# Field crop phenotyping vehicle

**Who and why**
- Crop research institutes measure thousands of trial plots each season, often weekly. Hand measurement is slow and tramples the crop.
- They need an unmanned vehicle that drives astride one plot and carries an optical head ahead of it.

**Plots and ground**
- Clear width adjustable from 1.7 to 2.2 m or better, set by the crew in the field.
- Crops up to 1.2 m tall pass underneath.
- Alleys are 0.4 m wide. Nothing below crop height may spread beyond them.
- Scan at 0.3 m/s. Travel at 1 m/s or more. Climb 10% on firm soil.
- Move sideways to the next plot without turning round.

**Optical head**
- Looking down: two laser scanners (179 x 107 x 130 mm, range 0.7 to 3 m), a colour camera, a multispectral camera and flash lamps.
- Scanner and camera axes stay at least 0.4 m ahead of anything near the ground.
- Another colour camera views the crop from vertical to 50 degrees.
- 10 kg of further instruments.
- Height adjustable by at least 0.9 m, with the head level throughout.

**Power and environment**
- 48 V system, 1,500 W average load.
- 3 hours without noise or fumes; an 8-hour day with no mains at the field.
- Dust and rain: IP54 for drives, electronics and instruments.

**Size and mass**
- At most 1,200 kg.
- Fits a shed bay 6 m long with a door 3 m high.

**Safety**
- Emergency stop to ISO 13850, within reach at every corner and from a distance.
- Touching a person or obstacle must stop the vehicle.

**Volume and maker**
- 5 vehicles a year.
- The maker is a special-machine builder with sheet, tube, welding and machining shops. Foundries, moulders, extruders, grinders, platers, printers and electronics assemblers are on call.

**Design reasoning**

## Loads from the plot

The assemblies add up to my rated mass: centre 229, side frames 450, wheel carriers 217, wheels 68, boom and head 103, or 1,067 kg. I size on 1,080 kg with payload. That is 2.65 kN a wheel, or 5.3 kN when uneven ground leaves the load on two diagonal wheels.

## Standing astride the crop

1. **Three frames that telescope.** A centre frame carries generator and boom. Two lattice side frames carry the legs and cabinets. Each side frame slides on five 45 x 4 mm steel bars, 200 mm inward and 300 mm outward, in 50 mm steps. Exchangeable cross members would also change the width, but the crew would have to support and unbolt the portal in the field.

2. **Bars at two levels, 645 mm apart.** At the widest track, half the centre load (1.68 kN) acts 675 mm outside the guides: 1.13 kN m. Two levels turn this into a push and pull of 1.8 kN on pinned bars. With one level, the play at bush and slider (1 + 2 mm over 213 mm) would let a wheel wander about 20 mm. Pin play over 645 mm allows about 6 mm. The front upper guides are short sleeves, so the boom can rise between them.

3. **Track set at rest.** The crew sets one side at a time: it turns the wheels across, frees that side's brakes, draws its five lock pins and winds a Tr16 x 4 screw. The other side's brakes keep the vehicle from rolling away on a slope. Acetal bushes guide the bars.

4. **Slim legs.** Two trusses 210 mm apart hold each leg. Four settings of the bolt holes give 150 mm of height, with 1,350 mm clear under the tie bars at the top setting. Leg posts are 40 x 4 mm, because the drive's push bends them; most other frame tubes have 2 mm walls.

## Steering and driving in a 0.4 m alley

5. **Tyre centred on the kingpin, ±90 degrees.** Turning a standing 135 mm tyre needs about 0.8 x 2,650 N x 135 mm/√8 = 101 N m. The 200:1 servo gives 110 N m, and its peak of 280 N m covers the 202 N m of a wheel with double load. A 60 mm offset would raise the need to about 163 N m. Two 32008 taper roller bearings carry the kingpin.

6. **Motor above the tyre, chain down to the axle.** The climb needs 10.6 kN x (0.10 slope + 0.08 rolling) x 0.3 m / 4 = 143 N m a wheel. A 750 W servo through 30:1 and a 13:33 chain gives 160 N m and 1.24 m/s. The same gearbox bolted at the axle would reach 208 mm inboard of the tyre's centre; the chain cover ends at 155 mm. At the 400 N m peak the chain pulls 400/0.100 = 4.0 kN, about a seventh of its breaking load.

## Holding the head level

7. **Parallelogram boom, 2,280 mm long.** From 0 to 27 degrees it lifts the head 2,280 x sin 27° = 1,035 mm. A single hinged arm would tip the instruments by 27 degrees. A vertical slide with a carriage as tall as the links' 520 mm spacing would reach 1,510 + 1,035 + 520 = 3,065 mm at the top leg setting and miss the shed door.

8. **Actuator sized without the springs.** Head, wing and payload (71 kg at 2.28 m) and boom (42 kg at 1.14 m) need 2,060 N m when level. The 6 kN actuator has a 573 mm lever there: 3,440 N m. Four 400 N gas springs carry about 1,800 N m of it. Without them, the 70 x 4 mm boom tube sees 697 N x 1.5 m / 12,950 mm³ = 81 MPa from the head.

9. **A tilting wing for the oblique camera.** A slotted aluminium profile turns 0 to 60 degrees on a self-locking worm drive. Even with all 17 kg at the camera box, 472 mm out, it needs 79 N m of the 100 available.

## A day without mains

10. **Two 48 V, 50 Ah batteries and a petrol generator.** The batteries hold 4.8 kWh: 3.2 hours at 1.5 kW. An 8-hour day needs 12 kWh. Five batteries would just hold it, but the three extra weigh 84 kg against the generator's 71 kg and leave no reserve. The charger returns 2 x 25 A, or 2.4 kW.

11. **Stops in two channels.** Four corner buttons, the console, a radio stop and four bumpers open a safety relay. It drops contactors, brakes and drive enables, and stops the engine.

12. **Cables follow the motion.** Conduits loop between each side frame's trusses, clear of the sliding frames. Leads to the wheels have slack for steering, and three conduits follow the boom's links to the head.

## Making five a year

- **Frames:** S355 tube, sawn or bent, notched and welded. Guide seats and pin holes are cut after welding, so they line up.
- **Brackets and wheel carriers:** laser-cut steel plate, welded; no patterns or dies for 20 carriers a year.
- **Kingpins and axles:** turned 42CrMo4 with ground bearing seats. Housings are turned C45.
- **Cabinets, panels and instrument boxes:** folded 5052 aluminium, mostly 2 mm.
- **Bought:** servos, gearboxes, chain, bearings, wheels, actuator, gas springs, generator, batteries, instruments and safety devices.

## Assembly and service

1. Weld, machine and coat the frames.
2. Fit generator, exhaust and housing panels.
3. Slide in bars and bushes; pin on the side frames; fit the track screws.
4. Bolt on leg brackets, then kingpin cartridges, steering drives, wheel carriers, guards and wheels.
5. Hang the wired cabinets.
6. Pin on boom, actuator, springs, head and wing.
7. Lay cables, prove the stop circuit, zero the steering and calibrate.

For service, the housing lid lifts on gas springs, the rear panel comes off, and each chain cover comes off with seven screws.

## Check against the brief

- **Clear width:** met, 1.5 to 2.5 m.
- **Crop height:** met, 1,350 mm at the top leg setting.
- **Alley:** met. Legs and cabinets are about 270 mm wide straight ahead and 310 mm with steering corrections of 5 degrees. Corrections of 10 degrees would take about 370 mm, which leaves too little room for the 50 mm track steps, so the controller keeps them within 5 degrees in the plot. A steep wing under a low boom would hang over the next plot: with the legs at their lowest and the boom level, the tilt axis is 1,406 mm up, and at 60 degrees the wing's end hangs 696 mm below it. In the plots the controller therefore allows more than 12 degrees of tilt only with the boom above 13 degrees. At 12 degrees the end is 1,406 - 186 = 1,220 mm up; at 60 degrees, with the boom at 13, it is 1,406 + 513 - 696 = 1,223 mm up. That clears a 1.2 m crop by only 20 mm, too little for a pitching vehicle, so such crops need the top leg setting, which adds 150 mm.
- **Speed:** met, 0.3 m/s scanning and 1.24 m/s travel. **Climb:** met by calculation; soil drag to be tested.
- **Sideways travel:** met, ±90 degrees, at 0.1 m/s.
- **View ahead:** met, 0.44 m at full lift with a front wheel steered, the worst place.
- **Scanner range:** met across the plot. The ground is at most 2,545 mm below, and 2,835 mm away at the edges of a 2.5 m plot. Over a 1.2 m crop, with the legs at the top setting, the boom must be at 10 degrees or more: 1,510 + 396 - 1,200 = 706 mm.
- **Oblique view:** met, 0 to 60 degrees, but in the plots, beyond 12 degrees only with the boom above 13. **Lift:** met, 1,035 mm, level.
- **Payload:** met, 10 kg. Four M8 holes through the left arm of the head's beam take its plate; the view down is free there, and the weight helps to balance the wing.
- **3 hours at 1,500 W:** to be tested; 3.2 hours leaves little for ageing. Below 4.5/4.8 = 94% of their capacity the batteries miss it, so larger ones must be chosen before release. **8 hours:** to be tested with the 15 litre tank.
- **IP54:** missed at the console; the rest to be tested. The generator housing is open to cooling air, so its charger and extractor are sealed units. The console's contact blocks stand open in it and need a closed box; the lift actuator, beacons and GNSS antenna have no IP class specified yet and must be ordered to IP54.
- **Mass:** met at the estimated 1,080 kg; to be weighed.
- **Shed:** met, about 5.1 m long and 2.7 m high with the boom down.
- **Emergency stop:** missed at the head; the rest to be tested to ISO 13850. The front buttons are 1.5 m behind the instruments, out of reach from there, so the head needs its own in the stop loop.
- **Contact stop:** missed for the head, boom and cabinets, which have no contact strip; only the wheels have bumpers, with 100 mm of foam, and these face the vehicle's ends, so the following pair of tyres is bare in front. From 0.3 m/s the brakes need about 10 mm once they grip, and each 0.1 s of switching adds 30 mm; together they would use up a 40 mm foam. Pressed to half, 100 mm gives way by 50 mm, enough for 0.13 s of switching: to be tested. From 1.24 m/s they need at least 160 mm: missed unless the obstacle sensors slow the vehicle first. Before release, head, wing, boom, cabinets and, next to each tyre's bare side, the rails under the cabinets need contact strips in the stop loop (the front tyres clear these rails by under 20 mm, too little for foam between), and all foam must outlast the measured stopping distance, which may cost more of the view ahead. Safety-rated laser scanners must bring the vehicle down to 0.3 m/s before it touches anything. Sideways the controller keeps to 0.1 m/s, because the alley has room for thin strips only on the cabinets' flanks. The model still lacks these strips and the scanners.

Trade-offs I accept: full track travel takes 125 screw turns a side; the wing must come off for road transport. Still open: steering has no brake, and if the wheels swerve when a stop cuts their servos, these need brakes. On two diagonal wheels I estimate 240 MPa in the roll bar, to be tested with strain gauges. S355 yields at 355 MPa, but welds fatigue at far less: their life must be worked out, and the 2 mm wall thickened if it falls short.

design.py (build123d, millimetres) builds the pieces and their assembly, and ends with product, the parts list, where each made piece names the folder of its shop programs. Its other words: bodies: what moves as one, the first standing still; joins: how the copies of a body hold; joints: a tree, each at 0 in the pose drawn; stops: copies that meet at the end of a range; loops: pins that close a linkage; couples: gears, screws, belts and cables; rolls: how it runs on the floor; cables: drawn only; order: each copy with the way it comes from, and how far; show: about six seconds of the product at work; along: threaded on before the wire is fixed; yearly: how many are made in a year; spec: the ratings, loads, sizes and flows of such a product; drives: what moves each axis; tools: tool points with their payload. Part 1 of 6:

FILE: design.py
"""A four-wheel-steered portal that drives astride a trial plot and carries an optical head on a boom.

+x is the vehicle's right, +y its front, z is up.
"""

import math
from collections import defaultdict, namedtuple
from contextlib import contextmanager
from itertools import product as pairs

from build123d import *


X, Y, Z = Vector(1, 0, 0), Vector(0, 1, 0), Vector(0, 0, 1)
O = Vector(0, 0, 0)
BASE = (Align.CENTER, Align.CENTER, Align.MIN)

# ---------------------------------------------------------------- sizes: lattice

DECK_Z, TOP_Z = 1390, 2035
REAR_Y, MID_Y, FRONT_Y, NOSE_Y = -1270, -550, 785, 1300
CAGE_X, INNER_X, OUTER_X = 710, 980, 1190  # the planes of the trusses
REAR_NODE, MID_NODE, FRONT_NODE = Vector(0, REAR_Y, DECK_Z), Vector(0, MID_Y, DECK_Z), Vector(0, FRONT_Y, DECK_Z)
MID_TOP_NODE, FRONT_TOP_NODE = Vector(0, MID_Y, TOP_Z), Vector(0, FRONT_Y, TOP_Z)
MAIN, BRACE, LIGHT, STAY = (40, 2), (30, 2), (25, 2), (18, 1.5)  # diameter and wall
LEG_TUBE, DECK_TUBE = (MAIN[0], 4), (MAIN[0], 3)  # thicker where a wheel's push bends them
SLEEVE, BAR, TIE, TIE_INNER, BOOM = (60, 4.5), (45, 4), (35, 2), (28, 2), (70, 4)
MAIN_R, SLEEVE_R = MAIN[0] / 2, SLEEVE[0] / 2
BEND_R, NOSE_R, HOUSING_R = 80, 110, 130
HOOP_KNEE_Z, HOOP_SHOULDER_Y = 1575, -700
DIAGONAL_OFF = 65  # from a node to a diagonal's end
STRUT_FOOT_Y, STRUT_HEAD_Y = -805, -635
BRACE_FOOT_Z, BRACE_HEAD_Y = 820, -395
CRADLE_Z, CRADLE_REAR, CRADLE_FRONT = 265, (-620, 565, 740), (695, 660, 815)  # upright's y, its top, the leg post's foot
TIE_Z, TIE_END_X = 1318, -450  # each tie reaches past the middle

# Each side frame telescopes into the centre frame on five bars: 1.5 to 2.5 m are clear between the side frames.
TRACK_IN, TRACK_OUT, TRACK_STEP = 200, 300, 50
SLEEVE_IN_X, SLEEVE_OUT_X, REAR_BAR_X = 955, 1230, 1300
CAGE_END_X = SLEEVE_IN_X - TRACK_IN
HOLLOW_BAR, SLEEVE_BORE, LEAD_IN = (SLEEVE[0], 10), BAR[0] + 0.5, 1  # a side sleeve as bought, and as bored after welding
GUIDE_SEAT_D, GUIDE_L, GUIDE_BORE, GUIDE_PLAY = 54, 40, BAR[0] + 1, 0.2  # the bush in each mouth of the centre frame
SLIDER_D, SLIDER_L, SLIDER_SPIGOT, DRAIN_X = 49, 25, 30, 350  # the slider on each long bar's root
GUIDE_ROOT_X, BAR_ROOT_X, SPRING_PIN_D, SPRING_PIN_L = 640, TRACK_IN + 10 + SLIDER_L, 8, 60
DOWEL_D, DOWEL_L, SLIDER_PIN_X = 6, 16, BAR_ROOT_X + SLIDER_SPIGOT / 2
BAR_PIN_X, STOP_PIN_X = (INNER_X + OUTER_X) / 2, GUIDE_ROOT_X - TRACK_OUT - SPRING_PIN_D / 2
LOCK_X, LOCK_PIN_D, LOCK_PIN_L, LOCK_HOLE, BAR_HOLE = CAGE_END_X - 12, 10, 70, 10.5, 11
PIN_WAY, KEEPER_WAY = (Y + Z).normalized(), (Y - Z).normalized()  # all pins and the bushes' screws lie between a rail and a post
TRACK_SCREW_D, TRACK_SCREW_LEAD, TRACK_SCREW_OFF, TRACK_SCREW_Z = 16, 4, 65, 1720  # Tr16 x 4, ahead of the middle posts
SCREW_BLOCK, SCREW_BLOCK_BOLTS, SCREW_PAD_W, SCREW_PAD_T = (56, 40, 32), [(-19, 0), (19, 0)], 60, 8
DUCT, DUCT_Z, DUCT_PAST = (100, 30, 2), 1482, 18  # height, depth, wall
DUCT_TABS = [((MID_Y - 5, DUCT_Z), (1, 0)), ((FRONT_Y + 5, DUCT_Z), (-1, 0))]  # root and direction, in y and z
STOP_Y, STOP_Z = (-900, 920), 1450
EXTINGUISHER_AT, EXTINGUISHER_OUT, EXTINGUISHER_D, EXTINGUISHER_L = 140, 28, 100, 250  # along the slope, and outboard of it

# ---------------------------------------------------------------- sizes: housing and roll bars

HOUSING_Z, ARCH_Z, ROLL_Z = 2330, 2470, 2425
ROLL_KNEE_Z, ROLL_X, ROLL_SHOULDER_Y, ROLL_BAR_Y = 2190, 560, 410, 10
SPINE_TUBE = (MAIN[0], 3)  # it ties the arch to the roll bar when uneven ground twists the portal
REAR_BEAM, REAR_BEAM_Z, SILL_Z = (30, 80, 2), 1986, 1435
BEARER, BEARER_Y = (50, 30, 3), (-1120, -720)
FLOOR_T, SKIN = 3, 2
FLOOR_Z = DECK_Z + BEARER[1] / 2 + FLOOR_T  # its upper face
PANEL_INSET = MAIN_R + 3
PANEL_X = CAGE_X - PANEL_INSET
TAB_W, TAB_L, TAB_T, TAB_HOLE = 36, 46, 6, 32
SIDE_TABS = [((REAR_Y + MAIN_R, 1500), (1, 0)), ((REAR_Y + MAIN_R, 2100), (1, 0)), ((-1060, HOUSING_Z - MAIN_R), (0, -1)),
             ((-690, HOUSING_Z - MAIN_R), (0, -1)), ((MID_Y - MAIN_R, 1700), (-1, 0))]  # root and direction, in y and z
REAR_TABS = [((x, REAR_BEAM_Z - REAR_BEAM[1] / 2), (0, -1)) for x in (-580, 580)] + [((x, SILL_Z + LIGHT[0] / 2), (0, 1)) for x in (-350, 580)]
WALL_TABS = [((x, z - 4), (0, 1)) for x in (-480, 480) for z in (DECK_Z + 6, TOP_Z)]
WALL_Y = MID_Y - SLEEVE_R - TAB_T
VENTS, VENT_L, VENT_W, VENT_ANGLE = [(-1000 + 70 * k, 1945 - 95 * k) for k in range(3)], 360, 12, 43
CONDUIT_AT = (-660, 1510)
WALL_HOLES = [(-250, 2200), (-60, 2170)]
LID_Z, LID_R, LID_FRONT_Y = HOUSING_Z + 17, 128, -634
LID_REAR_Y, RIB_FOOT_Z = REAR_Y - REAR_BEAM[0] / 2, REAR_BEAM_Z + REAR_BEAM[1] / 2
LID_FOOT_Z = RIB_FOOT_Z + 3
HINGE_X, HINGE_PITCH, HINGE_REACH = 450, 36, 18
LATCH_X, LATCH_Z, LATCH_PITCH, LATCH_PIN_Z = 500, 2115, 44, 17
RIB_T, RIB_DEEP, BEAM_TAB_Z, EARTH_X = 8, 32, 2000, -250
LID_STRUT_FOOT, LID_STRUT_EYE = (REAR_Y + REAR_BEAM[0] / 2 + TAB_HOLE, BEAM_TAB_Z), (-920, LID_Z - SKIN - RIB_DEEP / 2)
EXTRACTOR, EXTRACTOR_AT = (225, 80, 170), (300, 2205)  # frame, depth and screw pitch
HANDLE_X, HANDLE_Z, HANDLE_L = 257, 1560, 160
CONSOLE_X, CONSOLE_W, CONSOLE_H, CONSOLE_DEEP, CONSOLE_Y = -548, 274, 292, 62, -1180
CONSOLE_BUTTONS = [(-20, 0), (-85, -40), (-85, 25)]
CONSOLE_FEET = [(CONSOLE_X + x, CONSOLE_Y - 42) for x in (-90, 90)]
GENERATOR_X, GENERATOR_FEET_X, MOUNT_D, MOUNT_H, MOUNT_STUD = 150, 280, 30, 25, 15
GENERATOR_Y = sum(BEARER_Y) / 2
GENERATOR_FEET = [(GENERATOR_X + x, y) for x in (-GENERATOR_FEET_X, GENERATOR_FEET_X) for y in BEARER_Y]
CHARGER_AT, CHARGER = (-450, -900), (200, 300, 110)
EXHAUST, EXHAUST_X, EXHAUST_Y, EXHAUST_FOOT_Z, EXHAUST_Z = (40, 1.5), 80, -1090, 1780, 2090
EXHAUST_KNEE_Y, EXHAUST_TIP, EXHAUST_BOLTS, EXHAUST_FLANGE_T = -1490, (-1630, 2300), 76, 6
GASKET_T, BELLOWS_D, BELLOWS_L, STAY_T = 1.5, 52, 120, 4
BELLOWS_Z, BEAM_INSIDE_Y = EXHAUST_FOOT_Z + GASKET_T + 2, REAR_Y + REAR_BEAM[0] / 2
EXHAUST_LUG, EXHAUST_LUG_HOLES, STAY_LUG_Z, SHIELD_LUG_Z = (62, 28), (22, 50), 2008, 1964
SHIELD_W, SHIELD_Y, SHIELD_Z = 270, -1043, (1810, 2130)
PAD_W, PAD_L, PAD_T, PAD_HOLE = 70, 100, 6, 62
BEACON_Z, WHIP_Y = 2345, 40

# ---------------------------------------------------------------- sizes: wheel leg
# About the kingpin, on the ground: x outboard, y toward the middle of the vehicle.

KINGPIN_X, REAR_KINGPIN_Y, FRONT_KINGPIN_Y, POST_OFF = 1130, -1000, 1030, 190
STEER_RANGE = 90
TYRE_R, TYRE_W, RIM_R, WHEEL_OFFSET, WHEEL_DISC_T, TREAD_BLOCKS = 300, 135, 190, 25, 13, 36  # 135/80 R15
WHEEL_PCD, WHEEL_SPIGOT = 100, 54  # 4 x 100, centre bore 54.1
WHEEL_BOLT_PITCH, WHEEL_BOLT_L, WHEEL_SEAT_D, WHEEL_SEAT_ANGLE = 1.5, 18, 23, 60  # wheel bolts M12 x 1.5 on cone seats
STRAP_Z, STRAP_H, STRAP_T, STRAP_BOLT_X = (965, 1180), 60, 12, 42
STRAP_Y = POST_OFF - MAIN_R - STRAP_T
LEG_SETTINGS = (-100, -50, 0, 50)  # rows of holes; with the last, 1,350 is clear under the tie bars
RAIL_W, RAIL_DEEP, RAIL_T, RAIL_R, RAIL_Z = 160, 70, 8, 15, (820, 1265)
RAIL_TIE_D, RAIL_TIES_Z = 12, range(1030, 1231, 50)
SHELF_Z, SHELF_T, GUSSET_T = 984, 12, 5
CARRIER_Z, CARRIER_T, CARRIER_X, CARRIER_LOW_Z, CARRIER_FRONT_Y = 800, 12, (-86, 64), 660, 65
WEB_Y, WEB_SCREWS_Z, TOP_SCREWS_Y = (59, -156), (680, 720, 760), (-125, -75, -25, 25)
BACK_PLATE_Y, BACK_LOW_Z, BACK_SCREWS_Z = -309, 706, (720, 780)
CASE_T, CASE_R, CASE_RIM, CASE_STANDOFF, COVER_T, COVER_LIP = 6, 16, (4, 55), 60, 3, 3
CASE = [(-303, 812), (-303, 700), (-90, 180), (85, 180), (128, 235), (76, 812)]  # the chain case's outline, in y and z
CASE_RIM_TOP_Y = 52  # at the top, rim and cover stand back from the case's edge, to swing past the outer leg post at every leg height
CASE_RIM_LINE = [*CASE[:-1], (CASE_RIM_TOP_Y, CASE[-1][1])]
CASE_POSTS = [(-285, 794), (-135, 480), (-78, 195), (84, 205), (74, 520), (35, 775), (-120, 775)]
CASE_SEAL, CASE_SEAM = (10, 7), 1  # the rim presses 2 into the foam; the gap of its butt weld
OUTER_PLATE_T, BOSS_D = 4, 64
GUARD_X, GUARD_W, GUARD_T, GUARD_BOLT_X, GUARD_BOLT_Z = -49, 222, 4, 60, 745
GUARD_SLOPE, GUARD_SLOPE_L, GUARD_TOP, GUARD_LIP, GUARD_CHEEK = 40, 102, 85, 38, 40
SKIRT_W, SKIRT_Z, SKIRT_DEEP = 186, (325, 606), 25
BUMPER_H, BUMPER_T, BUMPER_BOLTS = 250, 100, [(0, -80), (0, 80)]
SENSOR_X, SENSOR_Z, SENSOR_PITCH = 10, 845, 76

# One bearing cartridge serves kingpin and axle; along it, z = 0 is the spindle's mounting face.
BEARING_BORE, BEARING_OD, BEARING_T, BEARING_CUP = 40, 68, 19, 14.5  # taper roller bearing 32008
BEARING_SEAT, BEARING_POCKET = BEARING_BORE + 0.02, BEARING_OD - 0.04  # m5 and P6, both ground
BEARING_SLIDE, BEARING_RELIEF = BEARING_BORE - 0.02, BEARING_BORE - 1  # g6 under the cone at the nut, and the neck between the seats
SPACER = (48.3, 3.6)  # pipe, between the cones
SEAL_BORE, SEAL_OD, SEAL_W, SEAL_RING_L, SEAL_RING_BORE = 50, 72, 8, 12, BEARING_BORE + 0.04  # shaft seal 50 x 72 x 8; a hub's second one runs on a ring
LOCK_NUT_D, LOCK_NUT_T, LOCK_NUT_PITCH = 58, 9, 1.5  # KM8
KINGPIN_HOUSING_L, HUB_L = 170, 97
SPINDLE_FLANGE_D, SPINDLE_FLANGE_T, SPIGOT_L, HOUSING_START = 125, 12, 8, 14
BARREL_D, BARREL_BORE, HOUSING_FLANGE_D, HOUSING_FLANGE_T, HOUSING_PCD, PILOT_D, PILOT_L = 86, 62, 140, 12, 116, 90, 4
DRIVE_D, KINGPIN_DRIVE_L, AXLE_DRIVE_L = 30, 58, 54
KEY_W, KEY_H, KEY_L, KEY_DEPTH, KEY_HUB = 8, 7, 50, 4, 3.3  # DIN 6885 A
ADAPTER_T, ADAPTER_SPIGOT, ADAPTER_RECESS = 10, 3, 82
GEARHEAD_D, GEARHEAD_L, GEARHEAD_PILOT, GEARHEAD_PCD, STEER_MOTOR_W, STEER_MOTOR_L, STEER_FLANGE_L = 80, 141, 60, 70, 60, 99, 22
KINGPIN_DOWEL, ADAPTER_DOWEL = (-WHEEL_PCD / 2, 0), (HOUSING_PCD / 2, 0)

CHAIN_PITCH, CHAIN_ROLLER, CHAIN_INSIDE, CHAIN_OUTSIDE, CHAIN_H, TOOTH_W = 19.05, 12.07, 11.68, 19.5, 16.1, 11.1  # 12B-1
CHAIN_LINKS, PINION_TEETH, SPROCKET_TEETH, CHAIN_X = 74, 13, 33, -118
PINION_Y, PINION_BORE, GEARBOX_BOLT, CHAIN_TAKE_UP = -228, 25, 42, 14  # a key reaches the gearbox's screws past the chain
GEARBOX, GEARBOX_AXIS_X = (116, 104, 110), -28
GEARBOX_FLANGE, GEARBOX_FLANGE_CORNER = (10, 112, 122), 5  # it covers the chain case's slots over the whole take-up
PLANETARY_D, PLANETARY_Z, TRACTION_FLANGE, TRACTION_MOTOR = 112, 955, (124, 28), (100, 222)


def pitch_radius(teeth):
    return CHAIN_PITCH / 2 / math.sin(math.pi / teeth)


def chain_centres():
    """The distance between the sprockets at which the chain closes."""
    centres = CHAIN_LINKS * CHAIN_PITCH / 2
    for _ in range(20):
        lean = math.asin((pitch_radius(SPROCKET_TEETH) - pitch_radius(PINION_TEETH)) / centres)
        wrapped = PINION_TEETH * (0.5 - lean / math.pi) + SPROCKET_TEETH * (0.5 + lean / math.pi)
        centres = (CHAIN_LINKS - wrapped) * CHAIN_PITCH / 2 / math.cos(lean)
    return centres


CHAIN_CENTRES = chain_centres()
PINION_Z = TYRE_R + math.sqrt(CHAIN_CENTRES ** 2 - PINION_Y ** 2)
CHAIN_WAY = Vector(0, -PINION_Y, TYRE_R - PINION_Z).normalized()  # from the pinion to the axle

# ---------------------------------------------------------------- sizes: boom

BOOM_Y, BOOM_Z, LINK_Z, BOOM_L = -450, 1980, 1460, 2280
BOOM_ANGLE, BOOM_LOW, BOOM_HIGH = 4, 0, 27  # above level: as drawn, and the ends of its range
LINK_GAP = BOOM_Z - LINK_Z
BOOM_TAIL, LINK_X = 45, 70
HUB, PIVOT_HUB_L, PIVOT_D = (40, 8), 198, 20
BUSH_OD, BUSH_L, BUSH_FLANGE = 25, 20, (30, 2.5)
CHEEK_X, CHEEK_T = 107, 10
ACTUATOR_FOOT, ACTUATOR_EYE, LUG_T, LUG_R, EYE_HOLE = (700, 1450), (780, -62), 6, 14, 10.2
ACTUATOR_CLOSED, ACTUATOR_STROKE = 590, 350  # its end switches cut out before a gas spring reaches either end
GAS_FEET, GAS_HEADS = [(830, 1455), (745, 1455)], (2100, 1940)  # in y and z; along the boom
GAS_X, GAS_LUG_T, GAS_EYE_T, GAS_BAR_D = 115, 10, 9.8, 25
GasSpring = namedtuple("GasSpring", "rod tube closed stroke tube_neck rod_neck pin")
BOOM_SPRING, LID_SPRING = GasSpring(14, 28, 890, 750, 60, 60, 10), GasSpring(8, 18, 435, 350, 45, 20, 8)

# ---------------------------------------------------------------- sizes: head
# About the lower link's front pin.

BEAM, BEAM_X, BEAM_Y = (80, 80, 3), (-680, 1090), 76
BEAM_FACE_Y = BEAM_Y + BEAM[0] / 2
PAYLOAD_X, PAYLOAD_BOLTS = -425, [(-85, -20), (-85, 20), (85, -20), (85, 20)]  # further instruments, on the beam's front
CABLE_BAR, CABLE_BAR_X, CABLE_BAR_AT = (40, 40, 2), (-420, 480), (96, 550)
MAST = [(-35, -45), (15, -100), (150, -100), (300, -55), (915, -36), (915, 0), (250, 0), (136, 140), (136, 590), (40, 590), (-35, 545)]
HEAD_BOX, HEAD_BOX_X, HEAD_BOX_Y, HEAD_BOX_BOLT = (470, 340, 190), 425, 111, 170
NADIR, NADIR_Y, NADIR_T, NADIR_HOOD_H, NADIR_BOLT_Y, NADIR_SCREW_Z = (520, 660, 40), 600, 3, 230, 280, 26
BOX_LID_H, BOX_LID_GAP, BOX_SCREW_DROP, BOX_SCREW_SPREAD = 30, 0.5, 19, 0.3
SCANNER, SCANNER_Y, SCANNER_SLOT, SCANNER_BOLTS = (179, 107, 130), 210, (150, 26), [(-70, -38), (70, 38)]
CAMERA_Y, CAMERA_HOLE, CAMERA_BOLTS = 62, 62, [(-45, 0), (45, 0)]
FLASH_X, FLASH_D, FLASH_HOLE, FLASH_BOLTS = 185, 128, 90, [(0, -56), (0, 56)]
UNIT_BOLTS, PORT_BOX_AT, INERTIAL_AT, TRIGGER_BOARD_AT, NADIR_PORTS_AT = [(-30, 0), (30, 0)], (-30, 75), (-60, -90), (30, -70), (175, -195)
PORT_BOX, INERTIAL_UNIT, CAMERA_H, FLASH_H = (210, 70, 35), (90, 70, 40), 110, 120
PORTS = [25 * (k - 3.5) for k in range(8)]  # the sockets of the switch and of the power boxes
TRIGGER_PLUGS = {"24 V in": (-40, 35), "pulse in": (-50, 12.54),
                 **{name: (20 * k - 37.46, -35) for k, name in enumerate(("colour", "multi", "flash", "wing cam", "wing flash"))}}  # first pins
RANGE_SENSOR_D, RANGE_SENSOR_L, NADIR_SENSOR, WING_SENSOR = 30, 60, (0, 190), (90, 60)  # along the front wall, and up it
DAYLIGHT_SENSOR, LAMP_X, LAMP_D, LAMP_STEM = (80, 70, 20), -50, 16, 50
SOCKET_D, SOCKET_L, SOCKET_DROP = 20, 14, 35
REFERENCE_ROD, REFERENCE_Y, REFERENCE_TILE = (30, 3), (760, 1580), 120
TILT_X, TILT_Z, TILT_ANGLE, TILT_STEEPEST = 1157, 46, 47, 60  # the wing's slope as drawn; at 0 it looks straight down
TILT_STOP_R, TILT_STOP_D, TILT_STOP_L, TILT_OVERRUN = 40, 16, 28, 2
TILT_PLATE_T, TILT_BOLT, TILT_BOX, WORM_OFF = 10, 45, (114, 80), 45
TILT_D, TILT_L, TILT_SHOULDER, TILT_FLANGE, TILT_FLANGE_BOLT = 25, 90, (35, 15), (110, 10), 40
WING_Y = BEAM_FACE_Y + 5 + TILT_SHOULDER[1] + TILT_FLANGE[1]  # the profile's rear face
WING_W, WING_H, WING_UP, WING_DOWN, WING_CAP_T = 90, 45, 968, 787, 4  # 45 x 90 profile, slot 10
SLOT_W, SLOT_LIP, SLOT_ROOM, SLOT_DEEP, PROFILE_CORE = 10, 5, 20, 12.5, 10
WING_BOX, WING_BOX_AT, WING_BOX_BOLT, WING_OPTICS_Y, WING_FLASH_X = (545, 430, 160), 472, 250, 45, 172

# ---------------------------------------------------------------- sizes: cabinets
# About the middle of the back's lower edge: x outboard.

CABINET_X, CABINET_Y = INNER_X - MAIN_R, 205
CABINET_DEEP, CABINET_W, CABINET_H, CABINET_LIP, GUTTER = 220, 820, 1068, 25, 13
CABINET_BEARER_T, CABINET_BOLT_X, CABINET_BOLT_Y, HANGER_T = 8, (60, 170), 332, 5
CABINET_Z = CRADLE_Z + MAIN_R + CABINET_BEARER_T
DOOR_X, DOOR_DEEP, DOOR_HINGES_Z, LOCK_Y, LOCKS_Z, LOCK_TAB_T = 240, 17, (238, 830), -345, (517, 966), 8
DOOR_SWING = {"right": 109.7, "left": 166.9}  # until it meets the side frame
HOOD_X, HOOD_W, HOOD_DEEP, HOOD_TAB, HOOD_LIP = 120, 130, 40, 22, 8
HOOD_SCREWS = [(x, z) for x in (-78, 78) for z in (-35, 35)]
HOOD_H, LOW_HOOD_H, FAN_Z, OUTLET_Z, LOW_HOOD_Z, GRILLE_Z = 170, 105, 500, 950, 215, 102
FAN, VENT_D = (92, 25, 82.5), 88  # frame, depth and screw pitch
GLAND_D, GLAND_X, GLAND_Z, GLAND_NOSE, CONDUIT_D = 32, (70, 150), 800, 35, 36
FITTING_D, FITTING_NOSE, FITTING_GRIP = 40, 45, 28  # a conduit's fitting, M40
GLAND_HOLE, FITTING_HOLE, GROMMET_HOLE = GLAND_D + 0.4, FITTING_D + 0.4, 46
GALVANISED_T, PLATE_W, PLATE_Z, PLATE_RISE, PLATE_FOOT, PLATE_BOLTS_Z = 2.5, 620, (345, 1035), 22, 36, (420, 997)
BATTERY, BATTERY_X, TRAY, BATTERY_STRAP_W, BATTERY_BOLT_Y = (168, 480, 260), 115, (180, 740, 25), 40, 264
BATTERY_PAD_T, STRAP_GAP = 5, 4
EAR, EAR_T, TERMINAL = 10, 3, 12  # from a unit's case to its screws
COMPUTER, DRIVE, CONVERTER, CONTACTOR, FUSE = (220, 150, 70), (140, 130, 45), (200, 110, 55), (46, 100, 60), (40, 110, 36)
SAFETY_UNIT, FUSE_BLOCK, RESISTOR = (90, 100, 60), (110, 70, 36), (60, 30, 20)
# Each unit's case and its place on the mounting plate. The top row is the right cabinet's; the left one has LEFT_UNITS there
CABINET_UNITS = {"Vehicle controller": (COMPUTER, (-165, 940)), "Boom drive": (DRIVE, (65, 940)), "Safety relay": (SAFETY_UNIT, (230, 940)),
                 "Traction drive": (DRIVE, (-195, 740)), "Steering drive": (DRIVE, (0, 740)),
                 "Drive fuses": (FUSE_BLOCK, (-200, 575)), "Precharge resistor": (RESISTOR, (-40, 575)), "Branch fuses": (FUSE_BLOCK, (170, 575)),
                 "Main fuse": (FUSE, (-255, 420)), "Contactor": (CONTACTOR, (-155, 420)), "Second contactor": (CONTACTOR, (-50, 420)), "Converter": (CONVERTER, (160, 420))}
LEFT_UNITS = {"Vehicle controller": "Acquisition computer", "Boom drive": "GNSS receiver", "Safety relay": "Stop receiver"}
STOP_BOARD_AT = (200, 740)
STOP_PLUGS = {"24 V in": (40, -35), "channel 1": (14, 35), "channel 2": (-14, 35), "watch": (-40, 35),
              **{name: (22 - 16 * k, -35) for k, name in enumerate(("coil 1", "coil 2", "brakes", "enable", "engine"))}}  # first pins
BOARD_W, BOARD_H, BOARD_T, BOARD_CORNER = 120, 90, 1.6, 3
STANDOFF_D, BOARD_RISE = 4.2, 12  # from the far face of the sheet
BOARD_HOLES = [(x * (BOARD_W / 2 - 5), y * (BOARD_H / 2 - 5)) for x in (-1, 1) for y in (-1, 1)]

# ---------------------------------------------------------------- sizes: fasteners

PITCH = {3: 0.5, 4: 0.7, 5: 0.8, 6: 1, 8: 1.25, 10: 1.5, 12: 1.75}
CLEAR = {3: 3.4, 4: 4.5, 5: 5.5, 6: 6.6, 8: 9, 10: 11, 12: 13.5}
CAP_HEAD = {5: (8.5, 4), 6: (10, 5), 8: (13, 6), 10: (16, 8)}  # ISO 4762: head, key
BUTTON_HEAD = {5: (9.5, 2.75, 3), 6: (10.5, 3.3, 4)}  # ISO 7380: head, height, key
SHOULDER_HEAD = {8: (13, 5.5, 4, 11), 10: (16, 7, 5, 13)}  # ISO 7379: head, height, key, thread
SET_SCREW_L, WASHER_T = 8, 2.5
END_THREAD, EDGE_THREAD, MAST_THREAD = 16, 12, 11  # depths in the ends of shafts and the edges of plates
CLINCH = {5: (6.4, 8.7, 2), 6: (8.7, 11, 4)}  # self-clinching nuts: hole, outside, height
RIVET_HOLE, PLAY_HOLE, SOCKET_HOLE = 4.2, 8, 20  # the last two are for M6 screws in welded and folded work
AERIAL_THREAD, AERIAL_SCREW_L = (15.875, 2.309), 22  # 5/8-11 UNC, the surveyor's mount


# ---------------------------------------------------------------- features


def at(origin, z=Z, x=None):
    """A place with its own z, and if given its own x, pointing the ways named."""
    z = Vector(z)
    return Plane(Vector(origin), x_dir=x or (Y if abs(z.X) > 0.9 else X), z_dir=z).location


def polar(radius, degrees):
    return radius * math.cos(math.radians(degrees)), radius * math.sin(math.radians(degrees))


def ring(pcd, count=4, start=45):
    return [polar(pcd / 2, start + 360 * k / count) for k in range(count)]


def bore(start, way, d, depth):
    """A flat-ended hole in the piece that is being built."""
    with Locations(at(start, way)):
        Cylinder(d / 2, depth, align=BASE, mode=Mode.SUBTRACT)


def pierce(points, d, t=30):
    """Holes through a plate or a floor that lies at z = 0."""
    with Locations(*[tuple(p) for p in points]):
        Cylinder(d / 2, t, mode=Mode.SUBTRACT)


def blind_tap(start, way, d, depth):
    """A thread, with the tap drill's hole and its point beyond."""
    core, floor = (d - PITCH[d]) / 2, depth + 4 * PITCH[d]
    bore(start, way, d, depth)
    bore(start, way, 2 * core, floor)
    with Locations(at(Vector(start) + Vector(way) * floor, way)):
        Cone(core, 0, 0.6 * core, align=BASE, mode=Mode.SUBTRACT)


def bored_seat(start, way, d, depth):
    """A bore with a lead-in, and the tool's point at its floor."""
    bore(start, way, d, depth)
    with Locations(at(start, way)):
        Cone(d / 2 + LEAD_IN, d / 2, LEAD_IN, align=BASE, mode=Mode.SUBTRACT)
    with Locations(at(Vector(start) + Vector(way) * depth, way)):
        Cone(d / 2, 0, 0.3 * d, align=BASE, mode=Mode.SUBTRACT)


def thread(d, start, way, length, male=False, pitch=None):
    return {"male": male, "d": d, "pitch": pitch or PITCH[d], "from": tuple(Vector(start)), "to": tuple(Vector(start) + Vector(way) * length)}


def threads_under(points, d, depth=12):
    """Tapped holes in the underside of a bought unit."""
    return [thread(d, (x, y, 0), Z, depth) for x, y in points]


def tap(threads):
    for one in threads:
        run = Vector(one["to"]) - Vector(one["from"])
        bore(one["from"], run.normalized(), one["d"], run.length)


def block(origin, *size):
    with Locations(origin):
        Box(*size, align=BASE)


def post(origin, d, length, way=Z):
    with Locations(at(origin, way)):
        Cylinder(d / 2, length, align=BASE)


def rounded_block(z, w, l, h, r, centre=(0, 0)):
    with BuildSketch(Plane.XY.offset(z)) as outline:
        with Locations(centre):
            RectangleRounded(w, l, r)
    extrude(outline.sketch, amount=h)


def turned(outline):
    """A solid of revolution about z, from (radius, z) points."""
    with BuildPart() as piece:
        with BuildSketch(Plane.XZ):
            Polygon(*outline, align=None)
        revolve(axis=Axis.Z)
    return piece.part


def plate(corners, t, r=3):
    """A flat plate with rounded corners, lying evenly about z = 0."""
    with BuildPart() as piece:
        with BuildSketch() as outline:
            Polygon(*corners, align=None)
            if r:
                fillet(outline.vertices(), r)
        extrude(amount=t / 2, both=True)
    return piece.part


def rectangle(x0, y0, x1, y1):
    return [(x0, y0), (x1, y0), (x1, y1), (x0, y1)]


def flange_section(plane, t, legs):
    """The section of a flange. Each leg is a bend (+ folds up), the straight after it and, if it isn't t, the inside radius."""
    with BuildSketch(plane) as section:
        with BuildLine():
            lower, upper, heading = Vector(0, 0), Vector(0, t), Vector(1, 0)
            Line(lower, upper)
            for angle, length, *radius in legs:
                across, r = (upper - lower) / t, radius[0] if radius else t
                centre = upper + across * r if angle > 0 else lower - across * r
                heading, ends = heading.rotate(Axis.Z, angle), []
                for start in (lower, upper):
                    middle, end = (centre + (start - centre).rotate(Axis.Z, a) for a in (angle / 2, angle))
                    ThreePointArc(start, middle, end)
                    Line(end, end + heading * length)
                    ends.append(end + heading * length)
                lower, upper = ends
            Line(lower, upper)
        make_face()
    return section.sketch


def folded(corners, t, flanges, relief=0):
    """Sheet on z = 0, its corners counter-clockwise, with flanges on the edges that start at the corners numbered."""
    with BuildPart() as piece:
        with BuildSketch():
            Polygon(*corners, align=None)
        extrude(amount=t)
        for k, legs in flanges.items():
            a, b = Vector(corners[k]), Vector(corners[(k + 1) % len(corners)])
            along = (b - a).normalized()
            across = Plane(a + along * relief, x_dir=along.cross(Z), z_dir=-along)
            extrude(flange_section(across, t, legs), amount=(b - a).length - 2 * relief, dir=along)
    return piece.part


def pan(w, l, h, t=SKIN):
    """An open box of these outside sizes, standing on z = 0. Its corner seams are sealed after coating, and drawn open."""
    return folded(rectangle(2 * t - w / 2, 2 * t - l / 2, w / 2 - 2 * t, l / 2 - 2 * t), t, {k: [(90, h - 2 * t)] for k in range(4)})


def channel(w, y0, y1, h, t, radius=None):
    """A channel along y of outside width w and height h, standing on z = 0."""
    corner = t + (radius or t)
    return folded(rectangle(corner - w / 2, y0, w / 2 - corner, y1), t, {k: [(90, h - corner, corner - t)] for k in (1, 3)})


class Tube:
    """A length of tube, given where it lies in its frame. Its own origin is its first corner, with x along the first straight.

    notches: (point, direction, diameter) of the tubes that it is notched onto; holes: (start, direction, diameter, depth).
    reams, seats, pin_holes and taps are given like holes, and are cut after welding.
    """

    def __init__(self, size, *corners, radius=0, up=X, notches=(), holes=(), reams=(), seats=(), pin_holes=(), taps=()):
        self.size, self.radius = size, radius
        corners = [Vector(c) for c in corners]
        plane = Plane(corners[0], x_dir=corners[1] - corners[0], z_dir=up)
        self.place = plane.location
        self.corners = [plane.to_local_coords(c) for c in corners]
        self.length = self.corners[1].X
        reach = 2 * max(size[:2])
        notches = [(Vector(p) - way * reach, way, d, 2 * reach) for p, way, d in notches]

        def own(cuts):
            return [(plane.to_local_coords(Vector(p)), plane.to_local_coords(plane.origin + way), d, depth) for p, way, d, depth in cuts]

        self.notches, self.holes, self.reams, self.seats, self.pin_holes, self.taps = map(own, (notches, holes, reams, seats, pin_holes, taps))


def tube(member):
    with BuildPart() as piece:
        with BuildSketch(Plane.YZ):
            if len(member.size) == 2:
                d, wall = member.size
                Circle(d / 2)
                Circle(d / 2 - wall, mode=Mode.SUBTRACT)
            else:
                w, h, wall = member.size
                RectangleRounded(w, h, 1.5 * wall)
                RectangleRounded(w - 2 * wall, h - 2 * wall, 0.5 * wall, mode=Mode.SUBTRACT)
        if member.radius:
            with BuildLine() as centre_line:
                FilletPolyline(*member.corners, radius=member.radius)
            sweep(path=centre_line.wire())
        else:
            extrude(amount=member.length)
        for cut in member.seats:
            bored_seat(*cut)
        for cut in member.notches + member.holes + member.reams + member.pin_holes + member.taps:
            bore(*cut)
    return piece.part


def on_sleeves(*nodes):
    return [(node, X, SLEEVE[0]) for node in nodes]


def between(size, a, b, way_a, way_b=None, d=MAIN[0], up=X):
    """A straight member notched onto two tubes that run the ways given."""
    return Tube(size, a, b, up=up, notches=[(a, way_a, d), (b, way_b or way_a, d)])


def cross_holes(places, d, reach=SLEEVE_R + 5):
    """Pin holes through a sleeve or a bar that lies along x."""
    return [(X * x + PIN_WAY * reach, -PIN_WAY, d, 2 * reach) for x in places]


def guide(start_x, *hands, **more):
    """A tube of the centre frame. Each mouth has a seat for its bush, a hole for the lock pin and a thread for the bush's screw."""
    return Tube(SLEEVE, X * start_x, X * CAGE_END_X, up=PIN_WAY, seats=[(X * hand * CAGE_END_X, X * -hand, GUIDE_SEAT_D, GUIDE_L) for hand in hands],
                pin_holes=cross_holes([hand * LOCK_X for hand in hands], LOCK_HOLE),
                taps=[(X * hand * LOCK_X + KEEPER_WAY * SLEEVE_R, -KEEPER_WAY, 5, SLEEVE[1]) for hand in hands], **more)


def tab_holes(tabs):
    return [(u + du * TAB_HOLE, v + dv * TAB_HOLE) for (u, v), (du, dv) in tabs]


def nut_holes(places, h):
    """In a box section of height h: a screw's hole in the upper wall, and a socket's way to its nut in the lower."""
    return [(Vector(p) - way * (h / 2 + 5), way, d, 20) for p in places for way, d in ((-Z, PLAY_HOLE), (Z, SOCKET_HOLE))]


def yz(y, z):
    return Vector(0, y, z)


# ---------------------------------------------------------------- lattice members

REAR_POST_Y, FRONT_POST_Y = REAR_KINGPIN_Y + POST_OFF, FRONT_KINGPIN_Y - POST_OFF
HOOP_KNEE, HOOP_SHOULDER = yz(REAR_Y, HOOP_KNEE_Z), yz(HOOP_SHOULDER_Y, TOP_Z)
LOW_END, HIGH_END = MID_NODE + Z * DIAGONAL_OFF, FRONT_TOP_NODE - Z * DIAGONAL_OFF
DUCT_X = OUTER_X + MAIN_R + TAB_T + DUCT[1] / 2
STAY_SIDE = X * STAY[0] / 2  # the two stays of a cross pass each other

SHORT_RAIL = between(MAIN, REAR_NODE, MID_NODE, X, d=SLEEVE[0])
LONG_RAIL = between(MAIN, MID_NODE, FRONT_NODE, X, d=SLEEVE[0])
DECK_RAIL = between(DECK_TUBE, MID_NODE, FRONT_NODE, X, d=SLEEVE[0])
POST = between(MAIN, MID_NODE, MID_TOP_NODE, X, d=SLEEVE[0])
DIAGONAL = between(BRACE, LOW_END, HIGH_END, Z)
STRUT = between(BRACE, yz(STRUT_FOOT_Y, DECK_Z), yz(STRUT_HEAD_Y, TOP_Z), Y)
LEG_BRACE = between(BRACE, yz(REAR_POST_Y, BRACE_FOOT_Z), yz(BRACE_HEAD_Y, DECK_Z), Z, Y)
REAR_HOOP = Tube(MAIN, REAR_NODE, HOOP_KNEE, HOOP_SHOULDER, MID_TOP_NODE, radius=BEND_R, notches=on_sleeves(REAR_NODE, MID_TOP_NODE))
FRONT_HOOP = Tube(DECK_TUBE, FRONT_NODE, yz(NOSE_Y, DECK_Z), yz(NOSE_Y, TOP_Z), FRONT_TOP_NODE, radius=NOSE_R, notches=on_sleeves(FRONT_NODE, FRONT_TOP_NODE))
CRADLE = Tube(LEG_TUBE, yz(REAR_POST_Y, DECK_Z), yz(REAR_POST_Y, CRADLE_REAR[2]), yz(*CRADLE_REAR[:2]), yz(CRADLE_REAR[0], CRADLE_Z),
              yz(CRADLE_FRONT[0], CRADLE_Z), yz(*CRADLE_FRONT[:2]), yz(FRONT_POST_Y, CRADLE_FRONT[2]), yz(FRONT_POST_Y, DECK_Z),
              radius=BEND_R, notches=[(yz(y, DECK_Z), Y, MAIN[0]) for y in (REAR_POST_Y, FRONT_POST_Y)])
SIDE_SLEEVE = Tube(HOLLOW_BAR, X * SLEEVE_IN_X, X * SLEEVE_OUT_X, up=PIN_WAY, seats=[(X * SLEEVE_IN_X, X, SLEEVE_BORE, SLEEVE_OUT_X - SLEEVE_IN_X + 1)],
                   pin_holes=cross_holes([BAR_PIN_X], SPRING_PIN_D))
TIE_TUBE, TIE_ROD = (Tube(size, X * INNER_X, X * TIE_END_X, up=Y, notches=[(X * INNER_X, Z, MAIN[0])]) for size in (TIE, TIE_INNER))
CABLE_DUCT = Tube(DUCT, (DUCT_X, MID_Y - DUCT_PAST, DUCT_Z), (DUCT_X, FRONT_Y + DUCT_PAST, DUCT_Z),
                  holes=[((DUCT_X + 20, y, z), -X, d, depth) for y, z in tab_holes(DUCT_TABS) for d, depth in ((PLAY_HOLE, 40), (12, 20))])

CROSS_TUBE = guide(-CAGE_END_X, -1, 1, holes=[((x, 0, -SLEEVE_R - 5), Z, 6, 15) for x in (-DRAIN_X, DRAIN_X)])
GUIDE_SLEEVE = guide(GUIDE_ROOT_X, 1)
BAR_HOLES = cross_holes(range(LOCK_X - TRACK_OUT, LOCK_X + TRACK_IN + 1, TRACK_STEP), BAR_HOLE) + cross_holes([BAR_PIN_X], SPRING_PIN_D)
SLIDE_BAR, REAR_BAR = (Tube(BAR, X * BAR_ROOT_X, X * end, up=PIN_WAY, holes=BAR_HOLES + cross_holes([SLIDER_PIN_X], DOWEL_D, BAR[0] / 2 + 2)) for end in (SLEEVE_OUT_X, REAR_BAR_X))
STOP_BAR = Tube(BAR, X * (STOP_PIN_X - 2 * SPRING_PIN_D), X * SLEEVE_OUT_X, up=PIN_WAY, holes=BAR_HOLES + cross_holes([STOP_PIN_X], SPRING_PIN_D))
CAGE_STAY = Tube(STAY, LOW_END + STAY_SIDE, HIGH_END + STAY_SIDE, notches=[(LOW_END, Z, MAIN[0]), (HIGH_END, Z, MAIN[0])])
HOUSING_HOOP = Tube(MAIN, REAR_NODE, yz(REAR_Y, HOUSING_Z), yz(MID_Y, HOUSING_Z), radius=HOUSING_R,
                    notches=[*on_sleeves(REAR_NODE), (yz(MID_Y, HOUSING_Z), Z, MAIN[0])])
ARCH = Tube(MAIN, (CAGE_X, MID_Y, TOP_Z), (CAGE_X, MID_Y, ARCH_Z), (-CAGE_X, MID_Y, ARCH_Z), (-CAGE_X, MID_Y, TOP_Z), radius=NOSE_R, up=-Y,
            notches=on_sleeves(*[(x, MID_Y, TOP_Z) for x in (-CAGE_X, CAGE_X)]))
ROLL_HALF = [(CAGE_X, FRONT_Y, TOP_Z), (CAGE_X, FRONT_Y, ROLL_KNEE_Z), (ROLL_X, ROLL_SHOULDER_Y, ROLL_Z), (ROLL_X, ROLL_BAR_Y, ROLL_Z)]
ROLL_BAR = Tube(MAIN, *ROLL_HALF, *[(-x, y, z) for x, y, z in reversed(ROLL_HALF)], radius=BEND_R,
                notches=on_sleeves(*[(x, FRONT_Y, TOP_Z) for x in (-CAGE_X, CAGE_X)]))
SPINE_ROOT, SPINE_TIP = yz(MID_Y, ARCH_Z), yz(ROLL_BAR_Y, ROLL_Z)
SPINE = between(SPINE_TUBE, SPINE_ROOT, SPINE_TIP, X, up=X.cross(SPINE_TIP - SPINE_ROOT))
SILL = between(LIGHT, (-CAGE_X, REAR_Y, SILL_Z), (CAGE_X, REAR_Y, SILL_Z), Z, up=Z)
LATCH_RIVETS_X = [side * LATCH_X + x for side in (-1, 1) for x in (-LATCH_PITCH / 2, LATCH_PITCH / 2)]
HOUSING_BEAM = Tube(REAR_BEAM, (-CAGE_X, REAR_Y, REAR_BEAM_Z), (CAGE_X, REAR_Y, REAR_BEAM_Z), up=Z,
                    notches=[((x, REAR_Y, REAR_BEAM_Z), Z, MAIN[0]) for x in (-CAGE_X, CAGE_X)],
                    holes=[((x, LID_REAR_Y, REAR_BEAM_Z), Y, RIVET_HOLE, 10) for x in LATCH_RIVETS_X])
FLOOR_BEARER = Tube(BEARER, (-CAGE_X, 0, DECK_Z), (CAGE_X, 0, DECK_Z), up=Z, notches=[((x, 0, DECK_Z), Y, MAIN[0]) for x in (-CAGE_X, CAGE_X)],
                    holes=nut_holes([(GENERATOR_X + x, 0, DECK_Z) for x in (-GENERATOR_FEET_X, GENERATOR_FEET_X)], BEARER[1]))
EXHAUST_PIPE = Tube(EXHAUST, yz(EXHAUST_Y, BELLOWS_Z + BELLOWS_L), yz(EXHAUST_Y, EXHAUST_Z), yz(EXHAUST_KNEE_Y, EXHAUST_Z), yz(*EXHAUST_TIP), radius=NOSE_R)


def make_short_rail():
    return tube(SHORT_RAIL)


def make_long_rail():
    return tube(LONG_RAIL)


def make_deck_rail():
    return tube(DECK_RAIL)


def make_post():
    return tube(POST)


def make_diagonal():
    return tube(DIAGONAL)


def make_strut():
    return tube(STRUT)


def make_leg_brace():
    return tube(LEG_BRACE)


def make_rear_hoop():
    return tube(REAR_HOOP)


def make_front_hoop():
    return tube(FRONT_HOOP)


def make_cradle():
    """Both leg posts and the rail under the cabinet, bent from one tube."""
    return tube(CRADLE)


def make_side_sleeve():
    return tube(SIDE_SLEEVE)


def make_tie_tube():
    """With the tie rod that slides in it, it keeps a pair of legs in one plane at every track."""
    return tube(TIE_TUBE)


def make_tie_rod():
    return tube(TIE_ROD)


def make_cable_duct():
    return tube(CABLE_DUCT)


def make_cross_tube():
    return tube(CROSS_TUBE)


def make_guide_sleeve():
    """A short guide on each side leaves the middle free for the boom."""
    return tube(GUIDE_SLEEVE)


def make_stop_bar():
    """The short bar in the guide sleeve; a pin at its root ends the travel."""
    return tube(STOP_BAR)


def make_slide_bar():
    return tube(SLIDE_BAR)


def make_rear_bar():
    return tube(REAR_BAR)


def make_cage_stay():
    return tube(CAGE_STAY)


def make_housing_hoop():
    return tube(HOUSING_HOOP)


def make_arch():
    return tube(ARCH)


def make_roll_bar():
    """Its cross piece stands well back, so that the boom can rise between its arms."""
    return tube(ROLL_BAR)


def make_spine():
    return tube(SPINE)


def make_sill():
    return tube(SILL)


def make_housing_beam():
    return tube(HOUSING_BEAM)


def make_floor_bearer():
    return tube(FLOOR_BEARER)


def make_exhaust_pipe():
    return tube(EXHAUST_PIPE)


# ---------------------------------------------------------------- fittings on the frames

STOP_BOLTS = [(-20, 0), (20, 0)]
EXTINGUISHER_BOLTS = [(-60, 0), (60, 0)]
GUIDE_OUTLINE = [(GUIDE_SEAT_D / 2 - GUIDE_PLAY / 2 - LEAD_IN, 0), (GUIDE_SEAT_D / 2 - GUIDE_PLAY / 2, LEAD_IN), (GUIDE_SEAT_D / 2 - GUIDE_PLAY / 2, GUIDE_L),
                 (GUIDE_BORE / 2, GUIDE_L), (GUIDE_BORE / 2, LEAD_IN), (GUIDE_BORE / 2 + LEAD_IN, 0)]
GUIDE_HOLES = [(way * -SLEEVE_R + Z * (LOCK_X - CAGE_END_X + GUIDE_L), way, d, depth) for way, d, depth in ((X, LOCK_PIN_D + 2, SLEEVE[0]), (Y, CLEAR[5], 12))]
SPIGOT_R = BAR[0] / 2 - BAR[1] - 0.2
SLIDER_OUTLINE = [(0, SLIDER_SPIGOT), (SPIGOT_R - LEAD_IN, SLIDER_SPIGOT), (SPIGOT_R, SLIDER_SPIGOT - LEAD_IN), (SPIGOT_R, 0), (SLIDER_D / 2 - LEAD_IN, 0),
                  (SLIDER_D / 2, -LEAD_IN), (SLIDER_D / 2, 4 - SLIDER_L), (SLIDER_D / 2 - 2, -SLIDER_L), (0, -SLIDER_L)]
SLIDER_HOLE = ((-SLEEVE_R, 0, SLIDER_PIN_X - BAR_ROOT_X), X, DOWEL_D, SLEEVE[0])


def make_guide_bush():
    """The bar slides in it, and it wipes the soil off; the lock pin passes through it."""
    with BuildPart() as bush:
        add(turned(GUIDE_OUTLINE))
        for hole in GUIDE_HOLES:
            bore(*hole)
    return bush.part


def make_bar_slider():
    """It plugs a bar's root, and keeps it off the cross tube's wall."""
    with BuildPart() as slider:
        add(turned(SLIDER_OUTLINE))
        bore(*SLIDER_HOLE)
    return slider.part


def make_screw_pad():
    """It is notched onto a middle post, and carries a block of the track's lead screw."""
    with BuildPart() as pad:
        add(plate(rectangle(4, -SCREW_PAD_W / 2, TRACK_SCREW_OFF + SCREW_BLOCK[0] / 2 + 7, SCREW_PAD_W / 2), SCREW_PAD_T, 4))
        pierce([(0, 0)], MAIN[0])
        pierce(around([(TRACK_SCREW_OFF, 0)], SCREW_BLOCK_BOLTS), CLEAR[8])
    return pad.part


def make_leg_strap():
    with BuildPart() as strap:
        add(plate(rectangle(INNER_X - KINGPIN_X - 15, -STRAP_H / 2, RAIL_W / 2, STRAP_H / 2), STRAP_T, 8))
        pierce([(-STRAP_BOLT_X, 0), (STRAP_BOLT_X, 0)], 12)
    return strap.part


def make_cabinet_bearer():
    with BuildPart() as bearer:
        add(plate(rectangle(5, -25, OUTER_X - CABINET_X + 15, 25), CABINET_BEARER_T, 6))
        pierce([(x, 0) for x in CABINET_BOLT_X], PLAY_HOLE)
    return bearer.part


def make_cabinet_hanger():
    with BuildPart() as hanger:
        add(plate(rectangle(-20, -18, 20, DECK_Z + 12 - CABINET_Z - PLATE_BOLTS_Z[1]), HANGER_T, 6))
        pierce([(0, 0)], PLAY_HOLE)
    return hanger.part


def make_stop_plate():
    with BuildPart() as seat:
        add(plate(rectangle(-34, DECK_Z - STOP_Z - 12, 34, 34), PAD_T, 5))
        pierce(STOP_BOLTS, CLEAR[5])
    return seat.part


def make_extinguisher_plate():
    with BuildPart() as seat:
        add(plate(rectangle(-80, -EXTINGUISHER_OUT - 12, 80, 20), PAD_T, 6))
        pierce(EXTINGUISHER_BOLTS, CLEAR[6])
    return seat.part


def make_panel_tab():
    with BuildPart() as tab:
        add(plate(rectangle(0, -TAB_W / 2, TAB_L, TAB_W / 2), TAB_T))
        pierce([(TAB_HOLE, 0)], 6)
    return tab.part


def make_aerial_pad():
    with BuildPart() as pad:
        add(plate(rectangle(0, -PAD_W / 2, PAD_L, PAD_W / 2), PAD_T, 12))
        pierce([(PAD_HOLE, 0)], 17)
    return pad.part


def make_beacon_pad():
    """It is notched onto the arch's upright."""
    with BuildPart() as pad:
        add(plate(rectangle(-4, -PAD_W / 2, PAD_L, PAD_W / 2), PAD_T, 12))
        pierce([(-MAIN_R, 0)], MAIN[0])
        pierce([(PAD_HOLE, 0)], CLEAR[6])
    return pad.part


# ---------------------------------------------------------------- generator housing
# Flat panels have their origin at the height of the frame's lower nodes.

LID_REACH = LID_FRONT_Y - LID_REAR_Y - LID_R - SKIN  # the flat of the lid's top
HINGE_Y, HINGE_Z = LID_FRONT_Y + 1, LID_Z + 4.5
STRUT_SEAT_X = HINGE_X + RIB_T / 2
HINGE_RIVETS_X = [side * HINGE_X + x for side in (-1, 1) for x in (-HINGE_PITCH / 2, HINGE_PITCH / 2)]
HANDLE_SCREWS = [(side * HANDLE_X, HANDLE_Z + z) for side in (-1, 1) for z in (-HANDLE_L / 2, HANDLE_L / 2)]


def fan_bolts(fan):
    return [(x * fan[2] / 2, y * fan[2] / 2) for x in (-1, 1) for y in (-1, 1)]


def around(centres, points):
    return [(cx + x, cy + y) for cx, cy in centres for x, y in points]


def ears(size, centre=(0, 0)):
    """Where the two screws of a cased unit stand."""
    return [(centre[0] + side * (size[0] / 2 + EAR), centre[1]) for side in (-1, 1)]

def make_side_panel():
    def own(points):
        return [(y - REAR_Y, z - DECK_Z) for y, z in points]

    with BuildPart() as panel:
        with BuildSketch() as outline:
            Polygon(*rectangle(PANEL_INSET, PANEL_INSET, MID_Y - REAR_Y - PANEL_INSET, HOUSING_Z - DECK_Z - PANEL_INSET), align=None)
            fillet(outline.vertices().group_by(Axis.Y)[-1].sort_by(Axis.X)[0], HOUSING_R - PANEL_INSET)
            fillet(outline.vertices().group_by(Axis.Y)[0], 12)
            with Locations(*own([(MID_Y, DECK_Z), (MID_Y, TOP_Z)])):
                Circle(SLEEVE_R + 3, mode=Mode.SUBTRACT)
            with Locations(*own(VENTS)):
                SlotOverall(VENT_L, VENT_W, rotation=VENT_ANGLE, mode=Mode.SUBTRACT)
        extrude(amount=SKIN / 2, both=True)
        pierce(own(tab_holes(SIDE_TABS)), PLAY_HOLE)
        pierce(own([CONDUIT_AT]), GROMMET_HOLE)
    return panel.part


def make_rear_panel():
    low, high = SILL_Z + LIGHT[0] / 2 + 3 - DECK_Z, REAR_BEAM_Z - REAR_BEAM[1] / 2 - 3 - DECK_Z
    recess_x, recess_z = CONSOLE_X + CONSOLE_W / 2 - SKIN, FLOOR_Z + CONSOLE_H - SKIN - DECK_Z
    with BuildPart() as panel:
        add(plate([(recess_x, low), (PANEL_X, low), (PANEL_X, high), (-PANEL_X, high), (-PANEL_X, recess_z), (recess_x, recess_z)], SKIN, 5))
        pierce([(x, z - DECK_Z) for x, z in tab_holes(REAR_TABS)], PLAY_HOLE)
        pierce([(x, z - DECK_Z) for x, z in HANDLE_SCREWS], CLEAR[6])
    return panel.part


def make_front_wall():
    """Its flanges point to the rear; the upper one carries the lid's hinges."""
    top, half = LID_Z - 2 * SKIN - DECK_Z, PANEL_X - 2 * SKIN
    with BuildPart() as wall:
        add(folded(rectangle(-half, FLOOR_Z + 2 - DECK_Z, half, top), SKIN, {1: [(90, 20)], 2: [(90, WALL_Y - 2 * SKIN - LID_FRONT_Y - 2)], 3: [(90, 20)]}))
        pierce([(x, z - DECK_Z) for x, z in tab_holes(WALL_TABS)], PLAY_HOLE)
        pierce([(x, z - DECK_Z) for x, z in WALL_HOLES], GROMMET_HOLE)
        pierce([(x, z - DECK_Z) for x, z in around([EXTRACTOR_AT], fan_bolts(EXTRACTOR))], CLEAR[5])
        with BuildSketch():  # the extractor blows out through slots that no finger passes
            for z in range(-96, 97, 12):
                with Locations((EXTRACTOR_AT[0], EXTRACTOR_AT[1] + z - DECK_Z)):
                    SlotOverall(2 * math.sqrt((EXTRACTOR[0] / 2 - 4) ** 2 - z ** 2), 8)
        extrude(amount=SKIN, mode=Mode.SUBTRACT)
        for x in HINGE_RIVETS_X:
            bore((x, top - 5, WALL_Y - HINGE_Y - HINGE_REACH), Y, RIVET_HOLE, 15)
    return wall.part


def make_lid():
    """Its origin is the middle of its lower edge; z runs forward from its rear face."""
    with BuildPart() as lid:
        add(folded(rectangle(-PANEL_X, 0, PANEL_X, LID_Z - LID_R - SKIN - LID_FOOT_Z), SKIN, {2: [(90, LID_REACH, LID_R)]}))
        with BuildSketch():
            with Locations((-EXHAUST_X, 0)):
                SlotCenterToCenter(2 * (EXHAUST_Z - LID_FOOT_Z), EXHAUST[0] + 30, rotation=90)
        extrude(amount=SKIN, mode=Mode.SUBTRACT)
        pierce([(x, LATCH_Z - LID_FOOT_Z) for x in LATCH_RIVETS_X], RIVET_HOLE)
        for x in HINGE_RIVETS_X:
            bore((x, LID_Z - LID_FOOT_Z - 8, HINGE_Y - HINGE_REACH - LID_REAR_Y), Y, RIVET_HOLE, 15)
    return lid.part


def make_lid_rib():
    """Its origin is where it stands on the housing's beam, at the lid's inner face."""
    front, top = LID_FRONT_Y - 6 - LID_REAR_Y - SKIN, LID_Z - SKIN - RIB_FOOT_Z
    with BuildPart() as rib:
        with BuildSketch() as outline:
            Polygon((0, 0), (RIB_DEEP, 0), (RIB_DEEP, top - RIB_DEEP), (front, top - RIB_DEEP), (front, top), (0, top), align=None)
            for corner, radius in (((0, top), LID_R), ((RIB_DEEP, top - RIB_DEEP), LID_R - RIB_DEEP)):
                fillet(outline.vertices().sort_by_distance(corner)[0], radius)
        extrude(amount=RIB_T / 2, both=True)
        pierce([(LID_STRUT_EYE[0] - LID_REAR_Y - SKIN, LID_STRUT_EYE[1] - RIB_FOOT_Z)], 6)
    return rib.part


def make_housing_floor():
    """Its origin lies under the generator's middle line; both lips point down."""
    rear, front = REAR_Y + SLEEVE_R + 8 - GENERATOR_Y, WALL_Y - 35 - GENERATOR_Y
    with BuildPart() as floor:
        add(folded(rectangle(-PANEL_X, rear, PANEL_X, front), FLOOR_T, {0: [(-90, 18)], 2: [(-90, 18)]}))
        pierce([(x, y - GENERATOR_Y) for x, y in GENERATOR_FEET], PLAY_HOLE)
        pierce([(x, y - GENERATOR_Y) for x, y in CONSOLE_FEET], CLINCH[6][0])
        pierce([(x, y - GENERATOR_Y) for x, y in ears(CHARGER, CHARGER_AT)], CLINCH[5][0])
        with BuildSketch():  # cooling air comes in under the engine
            with Locations((GENERATOR_X, 0)):
                with GridLocations(30, 0, 17, 1):
                    SlotOverall(300, 10, rotation=90)
        extrude(amount=FLOOR_T, mode=Mode.SUBTRACT)
    return floor.part


def make_console():
    with BuildPart() as console:
        add(pan(CONSOLE_W, CONSOLE_H, CONSOLE_DEEP))
        pierce(CONSOLE_BUTTONS, 22.4)  # for 22 mm buttons
        for x, y in CONSOLE_FEET:
            bore((x - CONSOLE_X, -CONSOLE_H / 2, CONSOLE_Y - y), Y, CLEAR[6], 5)
    return console.part


def oval_flange(t):
    with BuildPart() as flange:
        with BuildSketch():
            SlotOverall(EXHAUST_BOLTS + 28, EXHAUST[0] + 20)
        extrude(amount=t / 2, both=True)
        pierce([(0, 0)], EXHAUST[0] + 0.3)
        pierce([(-EXHAUST_BOLTS / 2, 0), (EXHAUST_BOLTS / 2, 0)], CLEAR[8])
    return flange.part


def make_exhaust_flange():
    return oval_flange(EXHAUST_FLANGE_T)


def make_exhaust_lug():
    """Four stand on the housing's beam: two carry the pipe's stays, and two the heat shield."""
    length, w = EXHAUST_LUG
    with BuildPart() as lug:
        add(plate(rectangle(0, -w / 2, length, w / 2), TAB_T))
        pierce([(x, 0) for x in EXHAUST_LUG_HOLES], 6)
    return lug.part


def make_exhaust_stay():
    """One is welded to each side of the pipe, so that the frame carries the pipe and the engine shakes only the bellows. Its origin is its lug's root."""
    (length, w), top = EXHAUST_LUG, EXHAUST_Z - STAY_LUG_Z + 6
    with BuildPart() as stay:
        add(plate([(8, -w / 2), (length, -w / 2), (length, top), (-22, top), (-22, top - 26), (8, w)], STAY_T, 4))
        pierce([(x, 0) for x in EXHAUST_LUG_HOLES], PLAY_HOLE)
    return stay.part
